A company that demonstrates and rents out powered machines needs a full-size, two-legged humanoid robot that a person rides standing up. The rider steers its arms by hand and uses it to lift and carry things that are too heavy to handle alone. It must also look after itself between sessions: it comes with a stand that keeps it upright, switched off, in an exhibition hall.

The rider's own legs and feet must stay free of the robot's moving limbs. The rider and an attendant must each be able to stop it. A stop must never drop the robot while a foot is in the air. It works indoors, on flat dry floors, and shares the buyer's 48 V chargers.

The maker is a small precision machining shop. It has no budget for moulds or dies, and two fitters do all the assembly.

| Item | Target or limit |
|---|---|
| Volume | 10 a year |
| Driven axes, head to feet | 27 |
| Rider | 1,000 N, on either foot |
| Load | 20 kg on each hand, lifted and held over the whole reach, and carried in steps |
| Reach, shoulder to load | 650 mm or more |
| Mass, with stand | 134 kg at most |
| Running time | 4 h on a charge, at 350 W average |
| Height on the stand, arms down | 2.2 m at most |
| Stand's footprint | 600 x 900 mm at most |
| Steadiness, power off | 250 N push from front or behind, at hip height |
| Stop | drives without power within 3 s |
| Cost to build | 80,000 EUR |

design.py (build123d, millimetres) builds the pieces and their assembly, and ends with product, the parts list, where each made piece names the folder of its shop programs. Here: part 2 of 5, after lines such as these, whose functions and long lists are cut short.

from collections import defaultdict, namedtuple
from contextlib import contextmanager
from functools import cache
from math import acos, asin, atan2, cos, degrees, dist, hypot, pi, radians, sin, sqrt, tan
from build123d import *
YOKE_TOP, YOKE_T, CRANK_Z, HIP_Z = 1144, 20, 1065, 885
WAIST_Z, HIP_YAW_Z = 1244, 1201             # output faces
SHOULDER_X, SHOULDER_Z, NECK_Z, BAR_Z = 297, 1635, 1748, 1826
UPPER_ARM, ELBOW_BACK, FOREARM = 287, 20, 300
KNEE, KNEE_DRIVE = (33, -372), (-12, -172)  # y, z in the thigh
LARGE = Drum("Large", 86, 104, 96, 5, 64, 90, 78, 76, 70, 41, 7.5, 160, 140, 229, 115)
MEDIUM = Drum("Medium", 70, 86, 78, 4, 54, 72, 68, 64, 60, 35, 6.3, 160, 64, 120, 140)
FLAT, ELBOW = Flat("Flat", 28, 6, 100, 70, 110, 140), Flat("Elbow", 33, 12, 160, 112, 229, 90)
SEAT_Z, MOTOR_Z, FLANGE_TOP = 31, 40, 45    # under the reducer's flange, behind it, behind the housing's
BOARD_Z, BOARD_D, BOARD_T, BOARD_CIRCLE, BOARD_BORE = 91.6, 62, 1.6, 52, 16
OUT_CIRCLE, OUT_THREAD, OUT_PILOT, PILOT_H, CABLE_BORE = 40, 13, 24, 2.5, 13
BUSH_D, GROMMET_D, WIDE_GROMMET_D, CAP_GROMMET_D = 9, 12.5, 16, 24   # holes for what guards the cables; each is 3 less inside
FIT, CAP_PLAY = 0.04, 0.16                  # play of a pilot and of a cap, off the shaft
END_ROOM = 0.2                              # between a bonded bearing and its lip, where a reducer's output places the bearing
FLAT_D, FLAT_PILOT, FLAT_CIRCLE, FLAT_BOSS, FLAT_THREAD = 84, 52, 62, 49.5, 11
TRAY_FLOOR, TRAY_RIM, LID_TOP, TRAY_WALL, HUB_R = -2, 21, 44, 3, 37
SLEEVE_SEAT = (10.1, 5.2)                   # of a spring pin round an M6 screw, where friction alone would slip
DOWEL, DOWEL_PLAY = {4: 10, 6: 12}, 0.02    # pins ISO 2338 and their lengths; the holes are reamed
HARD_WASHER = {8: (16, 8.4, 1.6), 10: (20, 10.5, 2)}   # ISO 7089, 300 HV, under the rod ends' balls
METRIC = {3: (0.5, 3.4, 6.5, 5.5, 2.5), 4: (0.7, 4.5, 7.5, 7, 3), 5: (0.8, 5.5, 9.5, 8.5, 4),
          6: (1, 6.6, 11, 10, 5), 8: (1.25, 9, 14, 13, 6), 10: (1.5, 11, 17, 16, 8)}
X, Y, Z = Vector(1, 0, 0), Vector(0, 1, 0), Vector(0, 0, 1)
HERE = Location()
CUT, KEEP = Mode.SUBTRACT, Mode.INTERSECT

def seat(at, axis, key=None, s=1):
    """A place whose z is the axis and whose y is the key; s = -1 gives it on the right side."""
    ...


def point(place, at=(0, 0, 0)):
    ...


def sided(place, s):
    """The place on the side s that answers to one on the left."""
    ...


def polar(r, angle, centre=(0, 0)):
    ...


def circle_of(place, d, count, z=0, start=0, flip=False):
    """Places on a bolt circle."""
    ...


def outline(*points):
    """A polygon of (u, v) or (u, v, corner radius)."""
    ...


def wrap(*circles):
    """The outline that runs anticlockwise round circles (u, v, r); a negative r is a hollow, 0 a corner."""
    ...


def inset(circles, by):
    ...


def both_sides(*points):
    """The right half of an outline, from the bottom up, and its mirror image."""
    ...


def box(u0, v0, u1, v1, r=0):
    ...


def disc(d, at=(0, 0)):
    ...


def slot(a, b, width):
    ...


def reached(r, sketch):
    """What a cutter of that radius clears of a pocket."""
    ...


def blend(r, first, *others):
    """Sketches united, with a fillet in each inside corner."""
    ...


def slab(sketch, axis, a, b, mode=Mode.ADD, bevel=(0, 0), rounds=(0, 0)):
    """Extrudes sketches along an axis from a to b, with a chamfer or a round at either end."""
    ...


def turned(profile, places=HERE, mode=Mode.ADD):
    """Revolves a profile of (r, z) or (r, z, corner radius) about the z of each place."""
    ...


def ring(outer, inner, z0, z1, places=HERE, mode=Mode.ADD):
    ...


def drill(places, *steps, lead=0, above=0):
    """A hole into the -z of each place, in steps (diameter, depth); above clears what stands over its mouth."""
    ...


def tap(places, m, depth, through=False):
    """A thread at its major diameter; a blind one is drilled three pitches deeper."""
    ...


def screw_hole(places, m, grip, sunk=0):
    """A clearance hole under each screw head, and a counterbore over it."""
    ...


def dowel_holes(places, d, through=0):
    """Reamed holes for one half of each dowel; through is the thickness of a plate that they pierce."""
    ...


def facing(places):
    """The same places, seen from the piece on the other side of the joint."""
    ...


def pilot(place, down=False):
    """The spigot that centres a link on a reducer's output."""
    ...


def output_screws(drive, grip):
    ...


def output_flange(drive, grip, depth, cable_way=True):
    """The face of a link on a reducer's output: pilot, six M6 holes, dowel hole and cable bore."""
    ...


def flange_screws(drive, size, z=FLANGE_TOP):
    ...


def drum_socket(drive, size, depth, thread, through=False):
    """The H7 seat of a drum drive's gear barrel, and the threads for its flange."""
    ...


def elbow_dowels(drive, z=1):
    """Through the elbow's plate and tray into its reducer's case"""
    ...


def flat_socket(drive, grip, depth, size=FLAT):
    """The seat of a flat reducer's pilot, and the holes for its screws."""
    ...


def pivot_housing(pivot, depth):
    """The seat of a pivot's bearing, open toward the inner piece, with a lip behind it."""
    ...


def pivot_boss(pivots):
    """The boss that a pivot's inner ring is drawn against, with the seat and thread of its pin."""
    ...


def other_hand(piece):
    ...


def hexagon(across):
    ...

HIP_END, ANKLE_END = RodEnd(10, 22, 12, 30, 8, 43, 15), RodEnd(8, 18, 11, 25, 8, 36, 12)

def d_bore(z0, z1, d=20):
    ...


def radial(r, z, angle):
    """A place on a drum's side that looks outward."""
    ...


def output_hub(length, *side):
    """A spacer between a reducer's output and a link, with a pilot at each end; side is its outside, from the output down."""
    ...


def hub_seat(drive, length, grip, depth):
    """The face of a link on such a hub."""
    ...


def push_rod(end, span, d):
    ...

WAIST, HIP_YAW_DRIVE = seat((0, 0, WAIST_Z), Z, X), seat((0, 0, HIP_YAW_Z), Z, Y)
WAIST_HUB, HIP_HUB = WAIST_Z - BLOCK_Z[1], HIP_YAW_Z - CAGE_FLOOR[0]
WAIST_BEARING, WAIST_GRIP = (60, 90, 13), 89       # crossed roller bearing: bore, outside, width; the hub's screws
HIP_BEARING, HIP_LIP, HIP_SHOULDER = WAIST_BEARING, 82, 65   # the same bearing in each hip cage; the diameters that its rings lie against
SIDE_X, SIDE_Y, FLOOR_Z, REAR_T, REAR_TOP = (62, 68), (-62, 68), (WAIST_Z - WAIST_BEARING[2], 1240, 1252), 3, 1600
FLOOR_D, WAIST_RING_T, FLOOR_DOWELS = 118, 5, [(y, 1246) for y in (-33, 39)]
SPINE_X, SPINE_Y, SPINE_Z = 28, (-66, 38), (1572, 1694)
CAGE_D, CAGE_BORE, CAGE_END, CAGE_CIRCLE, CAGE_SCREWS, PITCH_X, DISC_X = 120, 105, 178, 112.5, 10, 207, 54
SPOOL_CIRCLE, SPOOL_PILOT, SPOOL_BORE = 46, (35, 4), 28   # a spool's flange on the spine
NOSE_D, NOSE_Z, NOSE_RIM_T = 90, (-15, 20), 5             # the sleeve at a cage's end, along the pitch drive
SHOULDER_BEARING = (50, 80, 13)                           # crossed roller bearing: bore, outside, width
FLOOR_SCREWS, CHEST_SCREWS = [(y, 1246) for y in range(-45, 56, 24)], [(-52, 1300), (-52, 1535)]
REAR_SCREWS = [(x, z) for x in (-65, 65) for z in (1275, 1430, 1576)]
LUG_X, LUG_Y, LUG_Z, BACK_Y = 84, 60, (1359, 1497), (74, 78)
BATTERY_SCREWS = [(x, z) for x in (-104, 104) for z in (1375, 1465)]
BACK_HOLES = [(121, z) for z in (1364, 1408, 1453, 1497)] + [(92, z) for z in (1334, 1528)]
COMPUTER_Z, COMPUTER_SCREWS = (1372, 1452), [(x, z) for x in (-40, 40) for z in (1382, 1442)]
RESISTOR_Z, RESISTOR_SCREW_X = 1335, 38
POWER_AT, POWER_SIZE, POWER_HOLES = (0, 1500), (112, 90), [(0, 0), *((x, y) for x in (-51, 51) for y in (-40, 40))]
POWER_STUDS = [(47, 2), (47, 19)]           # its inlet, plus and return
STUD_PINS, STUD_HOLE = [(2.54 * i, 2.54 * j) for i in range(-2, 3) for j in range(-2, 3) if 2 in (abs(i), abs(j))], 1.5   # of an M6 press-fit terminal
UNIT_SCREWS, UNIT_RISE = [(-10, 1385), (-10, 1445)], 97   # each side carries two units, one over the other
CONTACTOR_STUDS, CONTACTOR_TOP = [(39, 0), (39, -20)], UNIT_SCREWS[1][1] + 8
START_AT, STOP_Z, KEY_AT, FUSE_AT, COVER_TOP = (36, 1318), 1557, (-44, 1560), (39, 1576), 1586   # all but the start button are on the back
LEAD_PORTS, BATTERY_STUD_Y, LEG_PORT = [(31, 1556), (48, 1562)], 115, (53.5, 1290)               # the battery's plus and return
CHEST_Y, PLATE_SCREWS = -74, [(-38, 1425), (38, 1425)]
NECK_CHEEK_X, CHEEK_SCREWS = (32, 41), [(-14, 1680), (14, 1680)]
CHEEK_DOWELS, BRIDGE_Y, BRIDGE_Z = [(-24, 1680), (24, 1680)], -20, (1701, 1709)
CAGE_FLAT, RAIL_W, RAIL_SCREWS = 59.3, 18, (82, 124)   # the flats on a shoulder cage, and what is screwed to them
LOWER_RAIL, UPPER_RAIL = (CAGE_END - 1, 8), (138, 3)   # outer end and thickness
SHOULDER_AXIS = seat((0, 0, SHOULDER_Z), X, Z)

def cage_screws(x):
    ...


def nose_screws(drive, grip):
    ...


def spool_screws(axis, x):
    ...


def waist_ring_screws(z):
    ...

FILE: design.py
def make_torso_floor():
    """Stands on the waist's crossed roller bearing, and carries the waist drive on its boss"""
    with BuildPart() as p:
        slab(box(-SIDE_X[0], SIDE_Y[0] + 2, SIDE_X[0], SIDE_Y[1], 2), "Z", *FLOOR_Z[1:])
        slab(disc(FLOOR_D), "Z", *FLOOR_Z[:2])
        slab(disc(LARGE.flange + 2), "Z", FLOOR_Z[2], WAIST_Z + SEAT_Z)
        drum_socket(WAIST, LARGE, SEAT_Z, 13)
        drill(seat((0, 0, FLOOR_Z[0]), -Z), WAIST_BEARING[1:], lead=0.5)
        tap(waist_ring_screws(FLOOR_Z[0]), 4, 8.5)
        tap([seat((SIDE_X[0], y, z), X, s=s) for y, z in FLOOR_SCREWS for s in (1, -1)], 5, 12)
        dowel_holes([seat((SIDE_X[0], y, z), X, s=s) for y, z in FLOOR_DOWELS for s in (1, -1)], 6)
    return p.part


def make_waist_ring():
    """Clamps the bearing's outer ring into the floor."""
    low, top = FLOOR_Z[0] - WAIST_RING_T, FLOOR_Z[0]
    with BuildPart() as p:
        slab(disc(FLOOR_D), "Z", low, top, bevel=(2, 0))
        drill(Pos(0, 0, top), (81, WAIST_RING_T))
        screw_hole(waist_ring_screws(low), 4, WAIST_RING_T)
    return p.part


def make_torso_side():
    """The same plate left and right, drawn from x = 0."""
    (front, back), t = SIDE_Y, SIDE_X[1] - SIDE_X[0]
    with BuildPart() as p:
        slab(wrap((front + 2, FLOOR_Z[1] + 2, 2), (back - 2, FLOOR_Z[1] + 2, 2), (back - 10, REAR_TOP, 10), (0, SHOULDER_Z, CAGE_D / 2)), "X", 0, t)
        drill(seat((t, 0, SHOULDER_Z), X), (90, t))
        screw_hole(cage_screws(0), 4, t)
        screw_hole([seat((t, y, z), X) for y, z in FLOOR_SCREWS + [(LUG_Y, z) for z in LUG_Z]], 5, t)
        screw_hole([seat((t, y, z), X) for y, z in CHEST_SCREWS], 3, t)
        screw_hole([seat((t, y, z + rise), X) for y, z in UNIT_SCREWS for rise in (0, UNIT_RISE)], 4, t)
        dowel_holes([seat((t, y, z), X) for y, z in FLOOR_DOWELS], 6, t)
        drill(seat((t, *START_AT), X), (22.5, t))
        tap([seat((t / 2, back, z), Y) for x, z in REAR_SCREWS[:3]], 3, 8)
    return p.part


def make_spine():
    """Carries the neck, and the shoulders on their spools; the cables cross in it."""
    (front, back), (low, top) = SPINE_Y, SPINE_Z
    with BuildPart() as p:
        slab(outline((front, low), (back, low, 6), (back, top, 6), (-40, top, 6), (front, top - 28, 30)), "X", -SPINE_X, SPINE_X)
        slab(box(-15, 1609, 15, 1639, 7), "Y", front, front + 1, CUT)
        slab(box(-22, -58, 22, 28, 8.5), "Z", low, low + 28, CUT)
        for s in (1, -1):
            drill(seat((SPINE_X, 0, SHOULDER_Z), X, s=s), (SPOOL_PILOT[0], SPOOL_PILOT[1] + 0.5), (SPOOL_BORE, SPINE_X), lead=0.5)
            tap(spool_screws(sided(SHOULDER_AXIS, s), SPINE_X), 6, 13)
        slab(slot((0, -8), (0, 8), 17), "Z", low, SHOULDER_Z, CUT)
        drill(Pos(0, 0, top), (14, top - SHOULDER_Z))
        tap([seat((SPINE_X, y, z), X, s=s) for y, z in CHEEK_SCREWS for s in (1, -1)], 5, 13)
        dowel_holes([seat((SPINE_X, y, z), X, s=s) for y, z in CHEEK_DOWELS for s in (1, -1)], 4)
        tap(Pos(0, BRIDGE_Y, top), 4, 8)
    return p.part


def make_shoulder_spool():
    """Six screws clamp its hub to the spine, so that the joint stays shut under the arm's moment. Drawn along z from the robot's middle."""
    r, tip, bore = (SPOOL_PILOT[0] - FIT) / 2, SPINE_X - SPOOL_PILOT[1], SPOOL_BORE / 2
    with BuildPart() as p:
        turned([(bore, tip), (r - 0.5, tip), (r, tip + 0.5), (r, SPINE_X), (29, SPINE_X), (29, DISC_X, 2), (CAGE_D / 2 - 1, DISC_X), (CAGE_D / 2, DISC_X + 1), (CAGE_D / 2, SIDE_X[0]), (bore, SIDE_X[0])])
        screw_hole(circle_of(HERE, CAGE_CIRCLE, CAGE_SCREWS, DISC_X, flip=True), 4, SIDE_X[0] - DISC_X)
        screw_hole(spool_screws(HERE, SIDE_X[0]), 6, SIDE_X[0] - SPINE_X)
    return p.part


def make_shoulder_cage():
    """Windowed tube round a shoulder pitch drive, drawn in the drive's place."""
    end, root, r, bore = PITCH_X - CAGE_END, PITCH_X - SIDE_X[1], CAGE_D / 2, CAGE_BORE / 2
    with BuildPart() as p:
        turned([(bore + 0.5, end), (r, end), (r, root), (bore, root), (bore, end + 0.5)])
        slab(reached(8.5, box(-47, 43, 47, 120, 28) - [box(k * 42, 75, k * 50, 88) for k in (1, -1)]), "X", -r, r, CUT)
        slab([box(-r, k * CAGE_FLAT, r, k * (r + 1)) for k in (1, -1)], "Z", end, root, CUT)
        tap([seat((0, k * CAGE_FLAT, PITCH_X - x), Y * k) for x in RAIL_SCREWS for k in (1, -1)], 4, 8, through=True)
        tap(nose_screws(HERE, 0), 4, 8.5)
        tap(circle_of(HERE, CAGE_CIRCLE, CAGE_SCREWS, root), 4, 12)
    return p.part


def make_shoulder_nose():
    """Closes a cage, and seats the pitch drive and the bearing that takes the arm's tilt off its reducer; drawn in the drive's place."""
    (tip, ring_z), joint, (_, race, width) = NOSE_Z, PITCH_X - CAGE_END, SHOULDER_BEARING
    r, spigot, rim, gear = NOSE_D / 2, (CAGE_BORE - FIT) / 2, joint - NOSE_RIM_T, LARGE.gear / 2
    with BuildPart() as p:
        turned([(35, tip), (r - 1, tip), (r, tip + 1), (r, ring_z), (spigot - 1, ring_z), (spigot, ring_z + 1), (spigot, rim), (CAGE_D / 2 - 0.3, rim), (CAGE_D / 2, rim + 0.3),
                (CAGE_D / 2, joint), (spigot, joint), (spigot, SEAT_Z - 0.5), (spigot - 0.5, SEAT_Z), (gear + 0.5, SEAT_Z), (gear, SEAT_Z - 0.5), (gear, 0),
                (race / 2 + 0.5, 0), (race / 2, -0.5), (race / 2, -width), (35, -width)])
        tap(flange_screws(HERE, LARGE, SEAT_Z), 5, SEAT_Z - ring_z, through=True)
        screw_hole(nose_screws(HERE, NOSE_RIM_T), 4, NOSE_RIM_T)
        drill([radial(r, 12, 45 * k) for k in range(8)], (3.5, r - gear + 0.5))
    return p.part


def cage_rail(end, thick):
    """Drawn from the cage's flat, with x from the robot's middle."""
    with BuildPart() as p:
        slab(box(SIDE_X[1] + 0.5, -RAIL_W / 2, end, RAIL_W / 2, 2), "Z", 0, thick)
        screw_hole([Pos(x, 0, 3) for x in RAIL_SCREWS], 4, 3, thick - 3)
    return p.part


def make_lower_rail():
    return cage_rail(*LOWER_RAIL)


def make_upper_rail():
    return cage_rail(*UPPER_RAIL)


def make_rear_cover():
    """Closes the column and carries the electronics; air comes in at its slots and leaves over its top"""
    y = SIDE_Y[1]
    holes = [disc(3.4, at) for at in REAR_SCREWS] + [disc(4.5, at) for at in COMPUTER_SCREWS] + [disc(22.5, at) for at in ((0, STOP_Z), KEY_AT)]
    holes += [disc(GROMMET_D, at) for at in LEAD_PORTS] + [disc(12.5, FUSE_AT)]
    holes += [disc(3.4, (POWER_AT[0] + u, POWER_AT[1] + v)) for u, v in POWER_HOLES]
    holes += [disc(d, (s * x, z)) for d, x, z in ((GROMMET_D, *LEG_PORT), (4.5, RESISTOR_SCREW_X, RESISTOR_Z)) for s in (1, -1)]
    vents = [slot((-40, z), (40, z), 5) for z in range(1268, 1320, 10)]
    with BuildPart() as p:
        slab(box(-SIDE_X[1] - 2, FLOOR_Z[1], SIDE_X[1] + 2, COVER_TOP, 4), "Y", y, y + REAR_T)
        slab(holes + vents, "Y", y, y + REAR_T, CUT)
        slab([box(s * (SIDE_X[1] - 0.5), z - 12, s * (SIDE_X[1] + 5), z + 12) for s in (1, -1) for z in LUG_Z], "Y", y, y + REAR_T, CUT)   # round the lugs
    return p.part


def make_plate_lug():
    """Drawn for the left, about its own screw into the side."""
    with BuildPart() as p:
        slab(outline((0, -9), (20, -9), (26, -3), (26, BACK_Y[0] - LUG_Y), (0, BACK_Y[0] - LUG_Y)), "Z", -11, 11)
        tap(seat((0, 0, 0), -X), 5, 8)
        tap(seat((LUG_X - SIDE_X[1], BACK_Y[0] - LUG_Y, 0), Y), 5, BACK_Y[0] - LUG_Y + 9, through=True)
    return p.part


def make_back_plate():
    with BuildPart() as p:
        slab(outline(*both_sides((98, 1328, 10), (126, 1357, 10), (126, 1504, 10), (98, 1534, 10))), "Y", *BACK_Y)
        slab([disc(5.5, at) for at in BATTERY_SCREWS + [(s * LUG_X, z) for s in (1, -1) for z in LUG_Z]], "Y", *BACK_Y, CUT)
        slab([disc(3.2, (s * x, z)) for x, z in BACK_HOLES for s in (1, -1)], "Y", *BACK_Y, CUT)
    return p.part


def battery_threads():
    return [seat((x, BACK_Y[1], z), -Y) for x, z in BATTERY_SCREWS]


def make_battery():
    """Behind the back plate"""
    with BuildPart() as p:
        slab(box(-112, 1346, 112, 1508, 16), "Y", BACK_Y[1] + 4, BACK_Y[1] + 160, rounds=(0, 8))
        ring(14, 0, -4, 0, battery_threads())
        drill(battery_threads(), (5, 12))
        ring(15, 0, 0, 10, [Pos(x, BATTERY_STUD_Y, 1508) for x, _ in LEAD_PORTS])
    return p.part


def computer_threads():
    return [seat((x, SIDE_Y[1], z), Y) for x, z in COMPUTER_SCREWS]


def make_computer():
    """With the inertial unit, inside the column"""
    low, top = COMPUTER_Z
    with BuildPart() as p:
        slab(box(-50, low, 50, top, 5), "Y", SIDE_Y[1] - 42, SIDE_Y[1])
        slab([box(x, low, x + 4, top) for x in range(-42, 42, 8)], "Y", SIDE_Y[1] - 42, SIDE_Y[1] - 32, CUT)
        drill(computer_threads(), (4, 8))
    return p.part


def resistor_threads():
    return [seat((s * RESISTOR_SCREW_X, SIDE_Y[1], RESISTOR_Z), Y) for s in (1, -1)]


def make_braking_resistor():
    """The rear cover is its heat sink"""
    with BuildPart() as p:
        slab(box(-45, RESISTOR_Z - 15, 45, RESISTOR_Z + 15, 2), "Y", SIDE_Y[1] - 16, SIDE_Y[1])
        drill(resistor_threads(), (4, 8))
    return p.part


def unit_threads():
    return [seat((SIDE_X[0], y, z), X) for y, z in UNIT_SCREWS]


def side_unit(high, width):
    (y, low), (_, top) = UNIT_SCREWS
    with BuildPart() as p:
        slab(box(y - width / 2, low - 8, y + width / 2, top + 8, 4), "X", SIDE_X[0] - high, SIDE_X[0])
        drill(unit_threads(), (4, 8))
    return p.part


def make_contactor():
    """With its two studs on top, inside the column"""
    with BuildPart() as p:
        add(side_unit(42, 40))
        ring(12, 0, 0, 10, [Pos(*at, CONTACTOR_TOP) for at in CONTACTOR_STUDS])
    return p.part


def make_converter():
    """48 V to 12 V, inside the column"""
    return other_hand(side_unit(22, 58))


def make_safety_relay():
    """Inside the column"""
    return other_hand(side_unit(22.5, 45))


def make_key_switch():
    """Panel face at z = 0."""
    with BuildPart() as p:
        turned([(0, -28), (10, -28), (10, -14), (11, -14), (11, 0), (15, 0), (15, 4), (11, 6), (11, 16), (0, 16)])
        slab(box(-1, -5, 1, 5), "Z", 8, 16, CUT)
    return p.part


def make_start_button():
    """Sunk in its guard ring."""
    with BuildPart() as p:
        turned([(0, -28), (10, -28), (10, -14), (11, -14), (11, 0), (15, 0), (15, 4), (11, 6), (11, 16), (9, 16), (9, 13), (0, 13)])
    return p.part


def make_blanking_plug():
    """Shuts the start button's hole in the other side"""
    with BuildPart() as p:
        turned([(9, -14), (11, -14), (11, 0), (13, 0), (12, 2), (0, 2), (0, 0), (9, 0)])
    return p.part


def make_fuse_holder():
    """Panel face at z = 0"""
    with BuildPart() as p:
        turned([(0, -36), (5, -36), (5, -12), (6, -12), (6, 0), (7.5, 0), (7.5, 3), (6, 3), (6, 11, 1), (0, 11)])
    return p.part


def make_fuse_holder_nut():
    with BuildPart() as p:
        slab(hexagon(14) - disc(12), "Z", -REAR_T - 3, -REAR_T)
    return p.part


def make_stop_button():
    """Panel face at z = 0."""
    with BuildPart() as p:
        turned([(0, -40), (10, -40), (10, -14), (11, -14), (11, 0), (15, 0), (15, 8), (9, 8), (9, 16), (20, 16), (20, 28, 8), (0, 28)])
    return p.part


def make_stop_button_nut():
    with BuildPart() as p:
        ring(29, 22, -REAR_T - 5, -REAR_T)
    return p.part


def panel_thread(male, a, b, d=22, pitch=1.5):
    return [{"male": male, "d": d, "pitch": pitch, "from": [0, 0, a], "to": [0, 0, b]}]


def make_power_board():
    """Fuses and plugs of the chains, and the braking chopper"""
    with BuildPart() as p:
        slab(box(-POWER_SIZE[0] / 2, -POWER_SIZE[1] / 2, POWER_SIZE[0] / 2, POWER_SIZE[1] / 2, 3), "Z", 0, BOARD_T)
        drill([Pos(*at, BOARD_T) for at in POWER_HOLES], (3.2, BOARD_T))
        drill([Pos(*at, BOARD_T) * Pos(*pin) for at in POWER_STUDS for pin in STUD_PINS], (STUD_HOLE, BOARD_T))
    return p.part


def make_spacer():
    with BuildPart() as p:
        slab(hexagon(5.5), "Z", 0, 12)
        ring(3, 0, 0, 12, mode=CUT)
    return p.part


def make_chest_cover():
    x, low, top = SIDE_X[0] - 0.3, FLOOR_Z[2] + 0.5, 1623
    skin = lambda w: [(-69 + w, low + w, 4), (CHEST_Y + w, 1370, 200), (CHEST_Y + w, 1494, 60), (-70 + w, 1520, 60), (-70 + w, 1570, 60), (-46 + w, top)]
    with BuildPart() as p:
        slab(outline((-62, low), *skin(0), (-43, top), (-43, 1560), (-46, 1550), (-46, 1270), (-62, 1270)), "X", -x, x)
        slab(box(-x, CHEST_Y - 0.2, x, 0, 4), "Z", low, top, KEEP)
        turned([(96, low), (115, low), (115, low + 24, 8), (100, low + 44), (96, low + 44)], Pos(0, 33))
        slab([box(-120, -66, 120, 160) - box(-x, -66, x, -43)], "Z", low, top, CUT)
        slab(outline((-30, low + 3), (-66, low + 3), *skin(3)[1:], (-30, top)), "X", 2.5 - x, x - 2.5, CUT)
        slab(box(-x + 2.5, -60, x - 2.5, 90), "Z", low, low + 50, CUT)
        slab(box(-SPINE_X - 0.4, SPINE_Z[0] - 0.4, SPINE_X + 0.4, top), "Y", -80, -30, CUT)
        for s in (1, -1):
            slab(disc(CAGE_D + 1, (0, SHOULDER_Z)), "X", s * (DISC_X - 4.5), s * SIDE_X[1], CUT)
        slab(box(-25, 1521, 25, 1569, 13), "Y", -72.5, -69, rounds=(1, 0))
        bosses = [seat((x, y, z), X, s=s) for y, z in CHEST_SCREWS for s in (1, -1)] + [seat((u, CHEST_Y, z), -Y) for u, z in PLATE_SCREWS]
        ring(8, 0, -11, 0, bosses)
        drill(bosses, (2.3, 9.5))
    return p.part


def make_chest_plate():
    with BuildPart() as p:
        slab(outline(*both_sides((60, 1375, 1), (60, 1457, 1), (34, 1457, 3), (13, 1489, 3))), "Y", CHEST_Y - 1.5, CHEST_Y)
        slab([disc(3.4, at) for at in PLATE_SCREWS], "Y", CHEST_Y - 1.5, CHEST_Y, CUT)
    return p.part


# ---------------------------------------------------------------- neck and head, drawn about the neck's pitch axis
NECK_X, NECK_BLOCK_X, NECK_BLOCK_TOP, GEAR_BACK, POST_TOP_Z, NECK_TRAY_TILT = 43, 31, 42, 28, 56, 9
BAR_HALF, BAR_H, BAR_Y, BAR_LID_T = 238, 44, (-27, 16), 1.5
CAMERA_X, CAMERA_SIZE, CAMERA_DEPTH, LENS_X, CAMERA_PORT = 144, (158, 34), 27, 12, 10.5
BAR_MID, GEAR_SEAT, HALF_TOOTH = BAR_Z - NECK_Z, (12 - FIT) / 2, 9
NECK_DRIVE = seat((NECK_X, 0, 0), X, (0, *polar(1, NECK_TRAY_TILT - 90)))
HEAD_SCREWS, CAMERA_SCREWS = [(x, 5) for x in (-22, 22)], (-60, 60)
UPPER_FIN_SCREWS, LOWER_FIN_SCREWS = [(44, BAR_MID + 16), (72, BAR_MID + 16)], [(106, BAR_MID - 16), (146, BAR_MID - 16)]
BAR_LID_SCREWS = [(x, BAR_MID) for x in (-228, 228)]
UPPER_LIGHT, LOWER_LIGHT = [(60, 113), (100, 153)], [(129, 46), (182, -7)]


@cache
def make_left_neck_cheek():
    """Its dowels line the two drives up, and so set the mitre gears' mesh."""
    foot = CHEEK_SCREWS[0][1] - NECK_Z
    side = wrap((0, 0, HUB_R), (-22, foot - 3, 8), (22, foot - 3, 8))
    with BuildPart() as p:
        slab(side, "X", *NECK_CHEEK_X, bevel=(0, 1))
        slab(side & box(-40, foot - 12, 40, foot + 14), "X", SPINE_X, NECK_CHEEK_X[0])
        dowel_holes([seat((SPINE_X, y, z - NECK_Z), -X) for y, z in CHEEK_DOWELS], 4)
        flat_socket(NECK_DRIVE, 8, 12)
        screw_hole([seat((NECK_CHEEK_X[1] - 5, y, z - NECK_Z), X) for y, z in CHEEK_SCREWS], 5, NECK_CHEEK_X[1] - 5 - SPINE_X, 5)
    return p.part


def make_right_neck_cheek():
    return other_hand(make_left_neck_cheek())


def make_neck_bridge():
    """Stands on the spine, between the cheeks and under the neck block."""
    (low, top), half = BRIDGE_Z, NECK_CHEEK_X[0] - 0.1
    with BuildPart() as p:
        slab(outline(*both_sides((7, SPINE_Z[1]), (7, low, 3.3), (half, low), (half, top))), "Y", BRIDGE_Y - 6, BRIDGE_Y + 6)
        screw_hole(Pos(0, BRIDGE_Y, top - 5), 4, top - 5 - SPINE_Z[1], 5)
    return p.part


def make_neck_block():
    """Pitches on the right drive's output; the left drive turns the head through the mitre gears inside it."""
    drive = seat((NECK_X, 0, 0), X, Z, -1)
    with BuildPart() as p:
        slab(outline((-34, -32, 20), (34, -32, 20), (34, NECK_BLOCK_TOP, 12), (-34, NECK_BLOCK_TOP, 12)), "X", -NECK_BLOCK_X, NECK_BLOCK_X, bevel=(1.5, 1.5))
        ring(FLAT_BOSS, 0, NECK_BLOCK_X - NECK_X, 0, drive)
        drill(seat((NECK_BLOCK_X, 0, 0), X), (52, NECK_BLOCK_X + NECK_X - 20))
        output_flange(drive, 14, 20)
        drill(Pos(0, 0, NECK_BLOCK_TOP), (32, NECK_BLOCK_TOP - GEAR_BACK), (28, NECK_BLOCK_TOP), lead=0.5)
        drill(seat((0, 0, -32), -Z), (45, 32 + GEAR_BACK - 3))
        slab([slot((-11, z), (11, z), 4) for z in (2, 9)], "Y", -34, -33, CUT)
    return p.part


def make_neck_shaft():
    """From the left drive's output to its mitre gear."""
    back = GEAR_BACK - NECK_X
    with BuildPart() as p:
        turned([(0, 0), (FLAT_BOSS / 2, 0), (FLAT_BOSS / 2, back), (GEAR_SEAT, back), (GEAR_SEAT, back - 15.5), (5.5, back - 16), (0, back - 16)])
        slab(Rot(0, 0, HALF_TOOTH) * box(-6, GEAR_SEAT - 1, 6, 7), "Z", back - 16, back, CUT)
        pilot(HERE)
        screw_hole(output_screws(HERE, -back), 6, -back)
        drill(Pos(0, OUT_CIRCLE / 2), (5.1, 4.5))
    return p.part


def make_mitre_gear():
    """Module 2, 20 teeth; the cone's apex is the origin. Inside the neck block"""
    m, teeth, pitch_r = 2, 20, 20

    def tooth(f):
        spots = [(-1.25, -1.05), (0, -0.7), (0.9, -0.32), (0.9, 0.32), (0, 0.7), (-1.25, 1.05)]
        return Face(Wire.make_polygon([(f * (pitch_r + h * m / sqrt(2)), f * w * m, f * (pitch_r - h * m / sqrt(2))) for h, w in spots]))
    with BuildPart() as p:
        turned([(0, 15.4), (13.3, 15.4), (18.4, 21.6), (16, 24), (11, 24), (11, GEAR_BACK), (0, GEAR_BACK)])
        d_bore(10, GEAR_BACK, 12)
        one = Solid.make_loft([tooth(f).outer_wire() for f in (0.72, 1)])
        add([Rot(0, 0, 360 * k / teeth) * one for k in range(teeth)])
    return p.part


def make_head_post():
    top = NECK_BLOCK_TOP
    with BuildPart() as p:
        turned([(3.5, 12), (5.5, 12), (GEAR_SEAT, 12.5), (GEAR_SEAT, GEAR_BACK), (9.5, GEAR_BACK), (10.005, GEAR_BACK + 0.5), (10.005, top), (11.5, top), (11.5, top + 1),
                (24, top + 1), (28, top + 5), (28, POST_TOP_Z), (3.5, POST_TOP_Z)])
        slab(box(-6, GEAR_SEAT - 1, 6, 7), "Z", 12, GEAR_BACK, CUT)
        tap([Pos(x, y, POST_TOP_Z) for x, y in HEAD_SCREWS], 4, 8)
    return p.part


def bar_outline(by=0):
    return slot((BAR_H / 2 - BAR_HALF, BAR_MID), (BAR_HALF - BAR_H / 2, BAR_MID), BAR_H - 2 * by)


def camera_outline(by=0, x=0, z=0):
    half = (CAMERA_SIZE[0] - CAMERA_SIZE[1]) / 2
    return slot((x - half, z), (x + half, z), CAMERA_SIZE[1] - 2 * by)


def fin_screws():
    return [(s * x, z) for s in (1, -1) for x, z in UPPER_FIN_SCREWS + LOWER_FIN_SCREWS]


def make_sensor_bar():
    (front, back), floor = BAR_Y, BAR_Y[0] + CAMERA_DEPTH - 3
    with BuildPart() as p:
        slab(bar_outline(), "Y", front, back, rounds=(3, 0))
        slab([camera_outline(-0.2, s * CAMERA_X, BAR_MID) for s in (1, -1)], "Y", front, floor, CUT)
        slab(slot((-208, BAR_MID), (208, BAR_MID), 24), "Y", floor + 4, back, CUT)
        drill(seat((0, front, BAR_MID), -Y), (36, floor - front), (CAMERA_PORT, floor - front + 4))
        drill([seat((s * CAMERA_X, floor, BAR_MID), -Y) for s in (1, -1)], (CAMERA_PORT, 4))
        screw_hole([seat((s * CAMERA_X + x, floor + 4, BAR_MID), Y) for s in (1, -1) for x in CAMERA_SCREWS], 3, 4)
        screw_hole([Pos(x, y, POST_TOP_Z + 39) for x, y in HEAD_SCREWS], 4, 39, BAR_H - 39)
        drill(seat((0, 4, POST_TOP_Z), -Z), (CAMERA_PORT + 2, BAR_H / 2 - 10))
        tap([seat((x, back, z), Y) for x, z in fin_screws() + BAR_LID_SCREWS], 3, 8)
    return p.part


def make_bar_lid():
    with BuildPart() as p:
        slab(bar_outline(0.5), "Y", BAR_Y[1], BAR_Y[1] + BAR_LID_T)
        slab([disc(3.4, at) for at in fin_screws() + BAR_LID_SCREWS], "Y", BAR_Y[1], BAR_Y[1] + BAR_LID_T, CUT)
    return p.part


def camera_threads():
    return [seat((x, 0, 0), Y) for x in CAMERA_SCREWS]


def make_depth_camera():
    with BuildPart() as p:
        slab(camera_outline(), "Y", -CAMERA_DEPTH, 0, rounds=(2.5, 0))
        slab(camera_outline(8), "Y", -CAMERA_DEPTH, 2 - CAMERA_DEPTH, CUT)
        ring(17, 9, -2, 0.5, seat((LENS_X, -CAMERA_DEPTH, 0), -Y))
        drill(camera_threads(), (3, 6))
    return p.part


def make_camera_glass():
    with BuildPart() as p:
        slab(camera_outline(8.05), "Y", 0.5 - CAMERA_DEPTH, 2 - CAMERA_DEPTH)
        ring(17.1, 0, -2, 0, seat((LENS_X, -CAMERA_DEPTH, 0), -Y), CUT)
    return p.part


def make_camera_lens():
    with BuildPart() as p:
        ring(8.95, 0, -2, 0, seat((LENS_X, -CAMERA_DEPTH, 0), -Y))
    return p.part


def make_wide_camera():
    with BuildPart() as p:
        turned([(0, 0), (17.98, 0), (17.98, 24), (20, 24), (20, 27, 2), (15, 27), (15, 24), (0, 24)])
    return p.part


def make_wide_lens():
    with BuildPart() as p:
        turned([(0, 24), (14.97, 24), (14.97, 26), (8, 27.5, 25), (0, 27.5)])
    return p.part


def fin(corners, facet, light, screws):
    """The same on both faces, so that one piece serves left and right."""
    with BuildPart() as p:
        slab(outline(*corners), "Y", -4, 4, bevel=(1.5, 1.5))
        for k in (1, -1):
            slab(outline(*facet), "Y", 2.5 * k, 4 * k, CUT)
            slab(slot(*light, 10), "Y", 3 * k, 4 * k, CUT)
        slab([slot(*light, 4.4), *(disc(3.4, at) for at in screws)], "Y", -4, 4, CUT)
    return p.part


def make_upper_fin():
    return fin([(34, 85, 2), (85, 85, 2), (122, 154, 2), (105, 169, 2), (34, 100, 2)], [(68, 105, 1), (89, 105, 1), (98, 124, 1), (93, 126, 1)], UPPER_LIGHT, UPPER_FIN_SCREWS)


def make_lower_fin():
    return fin([(92, 71, 2), (92, 63, 2), (188, -26, 2), (199, -14, 2), (150, 71, 2)], [(137, 51, 1), (167, 20, 1), (169, 24, 1), (153, 51, 1)], LOWER_LIGHT, LOWER_FIN_SCREWS)


def light_guide(ends):
    with BuildPart() as p:
        slab(slot(*ends, 4.2), "Y", -3, 3)
    return p.part


def make_upper_light_guide():
    return light_guide(UPPER_LIGHT)


def make_lower_light_guide():
    return light_guide(LOWER_LIGHT)


# ---------------------------------------------------------------- upper arm, drawn about the shoulder's centre
SHOULDER_HUB, ROLL_HUB, RING_Y, RING_R, RING_END = 34, 43, 27, 54, 56
ROLL_DRIVE, YAW_DRIVE = seat((0, SEAT_Z - RING_Y, 0), -Y, X), seat((0, 0, -184), Z, Y)
PAD, PAD_HALF, SLEEVE_END, ARM_PLATE_T = 47, 23, -13, 20
PAD_SCREWS = [(-15, 0), (15, 0), (0, 0), (-9, 15), (9, 15)]   # across the pad, along the drive; the first two have shear sleeves
SHOULDER_NOTCHES, NOTCH_Z, NOTCH_W, SHOULDER_BORE = (150, 210), -20, 9, 20   # for the arm's cables, toward the back
ROLL_LIP, ROLL_SHOULDER = 72, (57, 2)       # for the roll axis's bearing: the lip's bore; the hub's shoulder and its length
YAW_BEARING, YAW_LIP = (50, 66, 8), 61      # crossed roller bearing: bore, outside, width; the bore of its lip
ELBOW_PAD, ELBOW_TAB, ELBOW_HUB_Z = 25, 16, -35
ELBOW_SCREWS = [(y, -24) for y in (-18, 18, 0)]   # the first two have shear sleeves
ELBOW_X, ELBOW_RING_T, ELBOW_GRIP = 28, 16, 15   # the elbow reducer's output face; the ring that carries it; the grip of its screws
ELBOW_AT = (ELBOW_BACK, -UPPER_ARM)
ELBOW_DRIVE = seat((ELBOW_X, *ELBOW_AT), X, Z)

def make_shoulder_hub():
    """The crossed roller bearing's inner ring is clamped between its shoulder and the reducer's output."""
    journal, shoulder, flange, r = SHOULDER_BEARING[0] / 2 + 0.01, -SHOULDER_BEARING[2], NOSE_Z[0] - 1, NOSE_D / 2
    with BuildPart() as p:
        add(output_hub(SHOULDER_HUB, (journal - 0.5, 0), (journal, -0.5), (journal, shoulder), (30, shoulder), (30, flange), (r, flange), (r, flange - 3, 2), (31, flange - 3, 1), (31, -SHOULDER_HUB)))
        drill(Pos(0, 0, PILOT_H), (SHOULDER_BORE, SHOULDER_HUB + 2 * PILOT_H))
        slab([slot((0, 0), polar(36, angle), NOTCH_W) for angle in SHOULDER_NOTCHES], "Z", -SHOULDER_HUB - PILOT_H, NOTCH_Z, CUT)
    return p.part


def make_roll_hub():
    """The crossed roller bearing's inner ring is clamped between its shoulder and the reducer's output."""
    journal, shoulder, r, step = SHOULDER_BEARING[0] / 2 + 0.01, -SHOULDER_BEARING[2], ROLL_SHOULDER[0] / 2, -SHOULDER_BEARING[2] - ROLL_SHOULDER[1]
    return output_hub(ROLL_HUB, (journal - 0.5, 0), (journal, -0.5), (journal, shoulder), (r, shoulder), (r, step), (32, step), (32, -ROLL_HUB + 1), (31, -ROLL_HUB))


def make_shoulder_ring():
    """On the pitch output; seats the roll drive and the bearing that takes the arm's tilt off its reducer. The holes in its outer side let the driver reach the hub's screws."""
    drive = seat((PITCH_X - SHOULDER_X, 0, 0), -X, Z)
    with BuildPart() as p:
        slab(wrap((0, 0, RING_R), (-RING_END + 5, 26, 5), (-RING_END + 5, -26, 5)), "Y", -RING_Y, RING_Y, bevel=(1.5, 1.5))
        drum_socket(ROLL_DRIVE, LARGE, SEAT_Z, 13)
        drill(ROLL_DRIVE, (SHOULDER_BEARING[1], SHOULDER_BEARING[2] + END_ROOM), (ROLL_LIP, 2 * RING_Y - SEAT_Z), lead=0.5)
        drill(drive * Pos(0, 0, -SHOULDER_HUB), (OUT_PILOT, 3), lead=0.5)
        screw_hole(output_screws(drive, 40), 6, 40 - SHOULDER_HUB, RING_END + RING_R)
    return p.part


def pad_screws(drive, y, count=5):
    return [drive * seat((u, y, z), Y) for u, z in PAD_SCREWS[:count]]


def make_arm_plate():
    """From the roll output down behind the yaw drive; turned over, it serves the other arm."""
    with BuildPart() as p:
        slab(wrap((0, 0, 36), (-34, -46, 14), (-17, -191, 6), (17, -191, 6)), "Y", PAD, PAD + ARM_PLATE_T, bevel=(1, 1))
        hub_seat(ROLL_DRIVE, ROLL_HUB, ROLL_HUB + ARM_PLATE_T, ROLL_HUB + ARM_PLATE_T)
        screw_hole(pad_screws(YAW_DRIVE, PAD + ARM_PLATE_T), 6, ARM_PLATE_T)
        drill(pad_screws(YAW_DRIVE, PAD + ARM_PLATE_T, 2), (SLEEVE_SEAT[0], ARM_PLATE_T))
        slab(slot((0, -62), (0, -120), 17), "Y", PAD, PAD + ARM_PLATE_T, CUT)
    return p.part


def make_drum_sleeve():
    """Holds a medium drive at the upper arm and at the wrist; at the arm it also seats the bearing that takes the tilt off the reducer. Drawn in the drive's place."""
    with BuildPart() as p:
        slab(wrap((0, 0, MEDIUM.flange / 2), (PAD_HALF - 3, PAD - 3, 3), (3 - PAD_HALF, PAD - 3, 3)), "Z", SLEEVE_END + 6, SEAT_Z, bevel=(1.5, 0.8))
        slab(disc(80), "Z", SLEEVE_END, SLEEVE_END + 6, bevel=(2.5, 0))
        drum_socket(HERE, MEDIUM, SEAT_Z, 12.5)
        drill(HERE, (YAW_BEARING[1], YAW_BEARING[2] + END_ROOM), (YAW_LIP, -SLEEVE_END))
        drill(pad_screws(HERE, PAD), (6, 20))
        drill(pad_screws(HERE, PAD, 2), SLEEVE_SEAT)
    return p.part


def elbow_screws(y, count=3):
    return [seat((u, y, z), Y) for u, z in ELBOW_SCREWS[:count]]


def make_elbow_hub():
    """On the arm yaw output, against which its shoulder clamps the bearing's inner ring; drawn in the drive's place with its pad toward y."""
    with BuildPart() as p:
        slab(wrap((0, 0, 31), (23, ELBOW_PAD - 3, 3), (-23, ELBOW_PAD - 3, 3)) & box(-40, -40, 40, ELBOW_PAD), "Z", ELBOW_HUB_Z, SLEEVE_END - 1, bevel=(2, 0))
        slab(disc(MEDIUM.out) & box(-40, -40, 40, ELBOW_PAD), "Z", SLEEVE_END - 1, -YAW_BEARING[2])
        slab(disc(YAW_BEARING[0] - FIT), "Z", -YAW_BEARING[2], 0, bevel=(0, 0.5))
        output_flange(HERE, 30, -ELBOW_HUB_Z)
        tap(elbow_screws(ELBOW_PAD, 2), 6, 15.5)
        tap(elbow_screws(ELBOW_PAD)[2], 6, ELBOW_PAD, through=True)   # into the cable's bore, which its screw stops short of
        drill(elbow_screws(ELBOW_PAD, 2), SLEEVE_SEAT)
    return p.part


@cache
def make_left_elbow_plate():
    top, (y, z), outer, tab = -184 + SLEEVE_END - 2, ELBOW_AT, ELBOW_X + TRAY_FLOOR, ELBOW_PAD + ELBOW_TAB
    holes = [seat((ELBOW_PAD, u, v - 184), -X) for u, v in ELBOW_SCREWS]
    with BuildPart() as p:
        slab(wrap((22, top - 6, 6), (-22, top - 6, 6), (y, z, HUB_R)), "X", outer - ELBOW_RING_T, tab)
        slab(outline((ELBOW_PAD, top), (ELBOW_PAD, -221, 4.3), (outer - ELBOW_RING_T, -222), (outer - ELBOW_RING_T, z - 40), (outer, z - 40), (outer, -232.5, 6.5), (tab, -220), (tab, top)), "Y", -40, 70, KEEP)
        slab(slot((outer - ELBOW_RING_T / 2, -234), (outer - ELBOW_RING_T / 2, -266), 8.5), "Y", -40, -16, CUT)
        flat_socket(ELBOW_DRIVE, ELBOW_GRIP, ELBOW_RING_T + 3, ELBOW)
        drill(facing(elbow_dowels(ELBOW_DRIVE, TRAY_FLOOR)), (4 + DOWEL_PLAY, 7.5))
        screw_hole(holes, 6, ELBOW_TAB)
        drill(holes[:2], SLEEVE_SEAT)
    return p.part


def make_right_elbow_plate():
    return other_hand(make_left_elbow_plate())


# ---------------------------------------------------------------- forearm, drawn about the elbow's axis
FOREARM_X, FOREARM_T, JOG, JOG_Z = -9, 18, 57, (-168, -243)
WRIST_X, WRIST_TRAY_TILT = FOREARM_X + JOG + FOREARM_T - TRAY_FLOOR, 8
FOREARM_DRIVE, WRIST_DRIVE = seat((ELBOW_X, 0, 0), X, Z), seat((WRIST_X, 0, -FOREARM), X, (0, *polar(1, 90 + WRIST_TRAY_TILT)))
FOREARM_LINE = [(0, 0, 35), (22, -62, 20), (12, -185, 20), (0, -FOREARM, HUB_R)]
CHANNEL, FOREARM_EXIT = [(48, -24), (22.5, -52), (14.5, -148)], [(16.2, -128), (14.5, -148)]
LID_SCREWS = [*(polar(22.5, angle) for angle in (30, 150, 270)), *((y + k * 8.3, z) for y, z in ((20.8, -74), (17.8, -110), (14.5, -148)) for k in (1, -1))]


def forearm_side(by=0, wrist=True):
    """The forearm from the side: a hub at each end and a bar that is set back."""
    hub, bend, low, end = FOREARM_LINE
    foot = [(-52, -215, -40), end, (74, -225, -42)] if wrist else [(14, -156, 20)]
    return wrap(*inset([hub, (-30, -66, -32), *foot, (8, -55, 35)], by))


def forearm_front(inner, outer):
    """A layer of the forearm from the front, between two depths under its inner face: it jogs outward round the wrist drum."""
    slope, (a, b) = tan(atan2(JOG, JOG_Z[0] - JOG_Z[1]) / 2), JOG_Z
    face = lambda d: [(FOREARM_X + d, 40), (FOREARM_X + d, a + d * slope, 40 - d), (FOREARM_X + JOG + d, b + d * slope, 22 + d), (FOREARM_X + JOG + d, -FOREARM - 40)]
    return outline(*face(inner), *reversed(face(outer)))


@cache
def make_left_forearm():
    with BuildPart() as p:
        slab(forearm_side(), "X", FOREARM_X, FOREARM_X + JOG + FOREARM_T)
        slab(forearm_front(0, FOREARM_T), "Y", -60, 60, KEEP)
        ring(FLAT_BOSS, 0, FOREARM_X + FOREARM_T - ELBOW_X, 0, FOREARM_DRIVE)
        slab(forearm_side(8, False), "X", FOREARM_X, FOREARM_X + 2, CUT)
        slab([slot(a, b, 9) for a, b in zip(CHANNEL, CHANNEL[1:])], "X", FOREARM_X, FOREARM_X + 11, CUT)
        output_flange(FOREARM_DRIVE, 25, ELBOW_X - FOREARM_X)
        flat_socket(WRIST_DRIVE, 14, FOREARM_T + 3)
        slab(slot(*FOREARM_EXIT, 9), "X", FOREARM_X, FOREARM_X + FOREARM_T, CUT)
        tap([seat((FOREARM_X + 2, y, z), -X) for y, z in LID_SCREWS], 3, 7)
    return p.part


def make_right_forearm():
    return other_hand(make_left_forearm())


def make_forearm_lid():
    """Over the cable channel; turned over, it serves the other arm. Drawn from x = 0."""
    with BuildPart() as p:
        slab(forearm_side(8.3, False), "X", 0, 2)
        slab([disc(3.4, at) for at in LID_SCREWS], "X", 0, 2, CUT)
    return p.part


# ---------------------------------------------------------------- wrist and grip
WRIST_DRUM_X, WRIST_DRUM_Z, EAR_T = -9, -55, 9
EAR_DRIVE, WRIST_DRUM = seat((WRIST_X, 0, 0), X, Z), seat((WRIST_DRUM_X, 0, WRIST_DRUM_Z), Z, X)
# From here in the roll drive's place, with the grip toward x
WRIST_END_Z, GRIP_ARM_T, BALL_CIRCLE, GRIP_X, GRIP_Z, SENSOR_H, GRIP_H = -60, 6, 60, 112, -18, 30, 46
WRIST_R, WRIST_BORE, BALL_BORE, BALL_PLAY, BALL_GRIP = 34, 52, 48, 0.2, 7   # the grip's arm has a spigot in either bore
BUTTONS = [(-15, 36, 0), (-42, 22, -0.8)]   # x and y from the grip's middle, lean
WRIST_OUTLET_Z = -41


def make_wrist_ear():
    """On the wrist pitch output; the wrist's sleeve hangs on it."""
    inner = WRIST_DRUM_X + PAD
    with BuildPart() as p:
        slab(wrap((0, 0, 29), (-18, WRIST_DRUM_Z - 6, 6), (18, WRIST_DRUM_Z - 6, 6)), "X", inner, inner + EAR_T, bevel=(0, 1))
        ring(FLAT_BOSS, 0, inner + EAR_T - WRIST_X, 0, EAR_DRIVE)
        output_flange(EAR_DRIVE, 20, WRIST_X - inner)
        screw_hole(pad_screws(WRIST_DRUM, PAD + EAR_T, 3), 6, EAR_T)
        drill([place * Rot(180, 0, 0) for place in pad_screws(WRIST_DRUM, PAD, 2)], SLEEVE_SEAT)
    return p.part


def ball_screws(z):
    return circle_of(HERE, BALL_CIRCLE, 6, z, start=30, flip=True)


def wrist_dowels():
    """They take the handle's torque"""
    return circle_of(HERE, BALL_CIRCLE, 2, WRIST_END_Z, flip=True)


def make_wrist_end():
    r, bore = WRIST_R, WRIST_BORE / 2
    with BuildPart() as p:
        turned([(0, 0), (27, 0), (27, -22), (r - 2, -24), (r, -27), (r, WRIST_END_Z), (bore + 0.5, WRIST_END_Z), (bore, WRIST_END_Z + 0.5), (bore, -30), (0, -30)])
        output_flange(HERE, 30, 30)
        tap(ball_screws(WRIST_END_Z), 4, 13.5)
        dowel_holes(wrist_dowels(), 4)
        drill([radial(r, WRIST_OUTLET_Z, angle) for angle in (60, -60)], (BUSH_D, 9))
    return p.part


def make_wrist_ball():
    """Drawn down from its rim."""
    bore = BALL_BORE / 2
    with BuildPart() as p:
        turned([(bore + 0.5, 0), (WRIST_R, 0), (36, -4), (36, -48, 32), (0, -48), (0, -35), (bore, -35), (bore, -0.5)])
        screw_hole(ball_screws(-BALL_GRIP), 4, BALL_GRIP, 40)
        slab([slot(polar(BALL_CIRCLE / 2, 30 + 60 * k), polar(40, 30 + 60 * k), METRIC[4][2]) for k in range(6)], "Z", -48, -23, CUT)   # the counterbores open before they leave a feather edge
    return p.part


def sensor_screws(z, flip):
    return circle_of(Pos(GRIP_X, 0), 32, 4, z, start=45, flip=flip)


def make_grip_arm():
    low, t = WRIST_END_Z - GRIP_ARM_T, GRIP_ARM_T
    with BuildPart() as p:
        slab(wrap((0, 0, WRIST_R), (56, -40, -22), (GRIP_X, 0, 36), (56, 40, -22)), "Z", low, GRIP_Z)
        slab(outline((-40, low), (42, low, 16), (78, GRIP_Z - t, 10), (160, GRIP_Z - t), (160, GRIP_Z), (75, GRIP_Z, 16), (39, low + t, 10), (-40, low + t)), "Y", -40, 40, KEEP)
        slab(disc(WRIST_BORE - FIT), "Z", WRIST_END_Z, WRIST_END_Z + PILOT_H)
        slab(disc(BALL_BORE - BALL_PLAY), "Z", low - PILOT_H, low)
        drill(Pos(0, 0, WRIST_END_Z + PILOT_H), (40, t + 2 * PILOT_H))
        screw_hole(ball_screws(low), 4, t)
        dowel_holes(facing(wrist_dowels()), 4, t)
        screw_hole(sensor_screws(GRIP_Z - t, True), 4, t)
        drill(Pos(GRIP_X, 0, GRIP_Z), (BUSH_D, t))
    return p.part


def grip_screws(s, z):
    return [Pos(*polar(18, s * angle), SENSOR_H + z) for angle in (45, -45, -135)]


def grip_sensor_threads():
    return sensor_screws(GRIP_Z, True) + circle_of(Pos(GRIP_X, 0, GRIP_Z), 36, 4, SENSOR_H)


def make_grip_sensor():
    with BuildPart() as p:
        ring(48, 8, 0, SENSOR_H, Pos(GRIP_X, 0, GRIP_Z))
        drill(grip_sensor_threads(), (4, 8))
    return p.part


def button_places(s):
    return [seat((x, s * y, GRIP_H + 8), (lean, s, 0.45)) for x, y, lean in BUTTONS]


def grip(s):
    """A can over the force sensor, a loop handle, and a pod for two buttons on the side s."""
    loop = lambda w: outline((w - 42, GRIP_H - 10 + w, 18 - w), (18 - w, GRIP_H - 10 + w, 18 - w), (33 - w, GRIP_H + 82 - 2.1 * w, 18 - w), (w - 42, GRIP_H + 28 - 0.6 * w, 18 - w))
    with BuildPart() as p:
        slab(loop(0), "Y", -8.5, 8.5, rounds=(5, 5))
        slab(loop(12), "Y", -8.5, 8.5, CUT)
        turned([(0, 1), (34, 1), (34, GRIP_H, 6), (0, GRIP_H)])
        turned([(0, 0), (14, 0, 3), (14, -32, 6), (0, -32)], button_places(s))
        drill(Pos(0, 0, GRIP_H - 8), (61, GRIP_H - 8))
        drill([Pos(*tuple(point(place, (0, 0, -26)))[:2], GRIP_H - 2) for place in button_places(s)], (9, 7))   # for the buttons' wires
        ring(11, 0, 0, GRIP_H - SENSOR_H - 3, grip_screws(s, 0))
        drill(button_places(s), (12.2, 29))
        screw_hole(grip_screws(s, 10), 4, 10, 8)
    return p.part


def make_left_grip():
    return grip(1)


def make_right_grip():
    return grip(-1)


def make_button():
    with BuildPart() as p:
        turned([(0, -18), (6, -18), (6, 0), (8.5, 0), (8.5, 1.5), (7, 1.5), (7, 4.5, 2), (0, 4.5)])
    return p.part


# ---------------------------------------------------------------- hip yoke, drawn about the hip's centre
HIP_RISE, YOKE_Z = CRANK_Z - HIP_Z, (YOKE_TOP - YOKE_T - HIP_Z, YOKE_TOP - HIP_Z)
YOKE_Y, FORK_X, FORK_LEG, CHEEK_X, CRANK_X, CRANK_T, ROD_X = 38, 36, 52, (85, 107), 33, 20, 73
LEVER = (-90, 45)                           # y, z of the rod ends on the thigh
HIP_CRANK, HIP_ROD = 84, 170                # the cranks are shorter than the lever, and so gear the hip down
CRANK_DRIVE, HIP_PIVOT = seat((CRANK_X, 0, HIP_RISE), X, Y), seat((FORK_X, 0, 0), X)
FORK_SCREWS, YOKE_END_SCREWS = [(57.5, y) for y in (-30, 30)], [(y, YOKE_Z[0] + YOKE_T / 2) for y in (-18, 18)]
POD_Z, POD_X, POD_Y, POD_SCREWS, POD_TOP_SCREWS = (-17, 98, 120), 133, 32, [(0, 38), (0, 80)], [(96, y) for y in (-12, 12)]
CROSS_Y, THIGH_TOP = (-62, 36), -50
YOKE_REBATE = 6                             # under the plate's round, where the cranks swing up
FORK_DOWELS = [Pos(44, y, YOKE_Z[0]) for y in (-30, 30)]   # dowels line up the two bearings of each of the leg's pivots


def make_yoke_plate():
    """Its boss clamps the inner ring of the hip cage's bearing"""
    bar, output = box(-CHEEK_X[0], -YOKE_Y, CHEEK_X[0], YOKE_Y), HIP_YAW_Z - HIP_Z
    with BuildPart() as p:
        slab(bar, "Z", *YOKE_Z)
        slab(blend(8.5, bar, disc(92)), "Z", YOKE_Z[0] + YOKE_REBATE, YOKE_Z[1])
        slab(disc(HIP_SHOULDER), "Z", YOKE_Z[1], output - HIP_HUB)
        hub_seat(Pos(0, 0, output), HIP_HUB, 70, output - YOKE_Z[0])
        screw_hole([Pos(s * x, y, YOKE_Z[1] - 7) for x, y in FORK_SCREWS for s in (1, -1)], 6, YOKE_T - 7, 7)
        tap([seat((CHEEK_X[0], y, z), X, s=s) for y, z in YOKE_END_SCREWS for s in (1, -1)], 6, 13)
        dowel_holes(facing([Rot(0, 0, turn) * place for place in FORK_DOWELS for turn in (0, 180)]), 6)
    return p.part


def hanger(top, tail):
    """A ring about the crank axis that reaches up to the yoke plate, with a tail below."""
    return blend(12.5, disc(108, (0, HIP_RISE)), box(-YOKE_Y, HIP_RISE, YOKE_Y, top), tail)


def make_hip_fork():
    """Holds a crank drive, and reaches down to the hip's cross."""
    with BuildPart() as p:
        slab(hanger(YOKE_Z[0], slot((0, 0), (0, HIP_RISE), 52)), "X", FORK_X, CRANK_X + SEAT_Z)
        slab(outline((FORK_LEG, -30), (80, -30), (80, 128), (CRANK_X + SEAT_Z + 2, 128), (FORK_LEG, 104, 10)), "Y", -60, 60, CUT)
        drum_socket(CRANK_DRIVE, LARGE, CRANK_X + SEAT_Z - FORK_X, 13)
        pivot_housing(HIP_PIVOT, FORK_LEG - FORK_X)
        tap([Pos(x, y, YOKE_Z[0]) for x, y in FORK_SCREWS], 6, 14)
        dowel_holes(FORK_DOWELS, 6)
        tap([seat((FORK_LEG, y, z), X) for y, z in POD_SCREWS], 4, 9)
    return p.part


def make_yoke_cheek():
    """Steadies the crank drive's housing."""
    a, b = CHEEK_X
    with BuildPart() as p:
        slab(hanger(YOKE_Z[1], box(-20, POD_Z[2], 20, HIP_RISE)), "X", a, b, bevel=(0, 1.5))
        drill(seat((b, 0, HIP_RISE), X), (LARGE.body + 0.4, b - a))
        screw_hole([seat((b - 8, y, z), X) for y, z in YOKE_END_SCREWS], 6, b - a - 8, 8)
        tap([seat((x, y, POD_Z[2]), -Z) for x, y in POD_TOP_SCREWS], 4, 8)
    return p.part


def pod_section(x, by=0, inner=FORK_LEG):
    r = min(24, x - FORK_LEG - 16) - by
    return outline((inner, by - POD_Y), (x - by, by - POD_Y, r), (x - by, POD_Y - by, r), (inner, POD_Y - by))


def make_pod_top():
    low, top = POD_Z[1:]
    with BuildPart() as p:
        slab(box(67, -POD_Y, POD_X, POD_Y, 24), "Z", low, top, bevel=(0, 8))
        slab(box(77, -22, POD_X - 10, 22, 12), "Z", low, top - 5, CUT)
        screw_hole([seat((x, y, top - 5), -Z) for x, y in POD_TOP_SCREWS], 4, 5)
    return p.part


def make_hip_pod():
    """Covers the fork's leg and the hip's pitch bearing."""
    rows = [(POD_Z[0], 90), (20, 92), (48, 112), (76, POD_X - 2), (POD_Z[1] - 0.3, POD_X)]
    shell = lambda by: Solid.make_loft([(Pos(0, 0, z + by * (1 if z < 0 else z > 90)) * pod_section(x, by, FORK_LEG - by)).outer_wire() for z, x in rows], ruled=True)
    tubes = [seat((FORK_LEG, y, z), X) for y, z in POD_SCREWS]
    with BuildPart() as p:
        add(shell(0))
        add(shell(2.4).cut(*(place * Solid.make_cylinder(6, 100) for place in tubes)), mode=CUT)
        screw_hole([place * Pos(0, 0, 5) for place in tubes], 4, 5, 90)
    return p.part


def make_hip_crank():
    """Drawn in its drive's place."""
    with BuildPart() as p:
        slab(wrap((0, 0, 44), (34, 61, -23.5), (0, HIP_CRANK, 13), (-34, 61, -23.5)), "Z", -CRANK_T, 0, bevel=(2, 0))
        output_flange(HERE, 10, CRANK_T)
        tap(Pos(0, HIP_CRANK), 10, CRANK_T, through=True)
    return p.part


def make_crank_sleeve():
    long = ROD_X - HIP_END.half - CRANK_X
    with BuildPart() as p:
        turned([(5.25, 0), (13, 0), (13, long - 4), (7, long), (5.25, long)])
    return p.part


def cross_pivots():
    return [seat((0, CROSS_Y[0], 0), -Y), seat((0, CROSS_Y[1], 0), Y)]


def make_hip_cross():
    with BuildPart() as p:
        slab(outline((1 - FORK_X, -20, 8), (FORK_X - 1, -20, 8), (FORK_X - 1, 28, 16), (1 - FORK_X, 28, 16)), "Y", CROSS_Y[0] + 1, CROSS_Y[1] - 1, bevel=(2, 2))
        pivot_boss([*cross_pivots(), HIP_PIVOT, Rot(0, 0, 180) * HIP_PIVOT])
        drill(Pos(0, -44, 28), (28, 1))
        slab([slot((-18, -24), (18, -24), 20), *(disc(19, (s * 21.5, y)) for s in (1, -1) for y in (-47, 22))], "Z", -20, 14, CUT)
    return p.part


def make_hip_rod():
    return push_rod(HIP_END, HIP_ROD, 11)


# ---------------------------------------------------------------- thigh, drawn about the hip's centre with y along the roll axis
THIGH_X, PRONG_X, STRIP_X, LEVER_FRONT, TAIL_T = 46, 31, 12, -100, 14
# The crank is shorter than the shank's lug, and gears the knee down 1.2 times or more from 25 degrees of bend on
KNEE_CRANK, KNEE_CRANK_T, KNEE_LINK, LINK_X, LINK_PIN = 100, 15, 210, 17, 13.97   # both pins are 14 f7
LINK_BOW, KNEE_SCOOP = (-27, -89), (-58, -83)   # at full bend the link lies round the drive, with its eye in a scoop of the thigh
KNEE_DRIVE_AT, KNEE_PIVOT = seat((THIGH_X + 1, *KNEE_DRIVE), -X, Z), seat((PRONG_X + 1, *KNEE), X)
LEVER_SCREWS, TAIL_SCREWS = [(x, -77) for x in (-33, 33)], [(x, z) for x in (-19, 19) for z in (-60, -76)]
LEVER_DOWELS, TAIL_DOWELS = [Pos(x, -68, THIGH_TOP) for x in (41, -41)], [seat((x, CROSS_Y[1], -68), Y) for x in (25, -25)]
THIGH_DOWELS = [seat((0, y, z), -X) for y, z in ((26, -66), (33, -345))]
HIP_CAP_SCREWS, THIGH_SCREWS = [(x, 17) for x in (-35, 35)], [(-46, -60), (25, -94), (42, -206), (33, -325)]
CABLE_WAYS, CABLE_WAY_R, THIGH_WAY_X = (30, -60), 45, 10   # from the knee drive toward the back and toward the knee, and along its flutes
THIGH_INLET, THIGH_OUTLET = (KNEE_DRIVE, polar(76, CABLE_WAYS[0], KNEE_DRIVE)), ((30, -287), (70, -300))
THIGH_R, THIGH_RECESS, THIGH_NOSE = 59, 10, -68
THIGH_LID_SCREWS = [polar(54.5, angle, KNEE_DRIVE) for angle in (90, 210, 330)]
THIGH_LINE = [(CROSS_Y[1], THIGH_TOP, 0), (-90, THIGH_TOP, 0), (-83, THIGH_NOSE + 6, 6), (*KNEE_SCOOP, -15), (*KNEE_DRIVE, THIGH_R), (-44, -280, -48),
              (*KNEE, 27), (44, -114, 8), (CROSS_Y[1] + 9, -87, -9)]


def make_hip_lever():
    """The front of the thigh's roll fork, with a horn for each rod."""
    end = ROD_X - HIP_END.half - HARD_WASHER[10][2]
    with BuildPart() as p:
        slab(outline(*both_sides((THIGH_X, THIGH_TOP), (THIGH_X, -2, 20), (end, 26, 6), (end, 56), (48, 56, 6), (0, 30, 40))), "Y", LEVER_FRONT, CROSS_Y[0])
        slab(outline((CROSS_Y[0], THIGH_TOP), (CROSS_Y[0], 36), (-82, 56), (LEVER_FRONT, 56, 8), (LEVER_FRONT, -34), (-90, THIGH_TOP)), "X", -end, end, KEEP)
        pivot_housing(cross_pivots()[0], CROSS_Y[0] - LEVER_FRONT)
        screw_hole([Pos(x, y, THIGH_TOP + 35) for x, y in LEVER_SCREWS], 8, 35, 80)
        dowel_holes(facing(LEVER_DOWELS), 4)
        tap([seat((end, *LEVER), X, s=s) for s in (1, -1)], 10, 16.5)
        tap([seat((x, LEVER_FRONT, z), -Y) for x, z in HIP_CAP_SCREWS], 3, 8)
    return p.part


def make_hip_cap():
    with BuildPart() as p:
        slab(outline(*both_sides((20, -33, 16), (40, -6, 20), (43, 27, 5))), "Y", LEVER_FRONT - 6, LEVER_FRONT, bevel=(2, 0))
        turned([(0, 5), (33, 5), (31, 26, 4), (0, 26)], seat((0, LEVER_FRONT, 1), -Y))
        drill(seat((0, LEVER_FRONT, 1), Y), (46, 8), (54, 23))   # its mouth is narrower, and leaves a wall under the plate's top edge
        screw_hole([seat((x, LEVER_FRONT - 4, z), -Y) for x, z in HIP_CAP_SCREWS], 3, 4, 4)
    return p.part
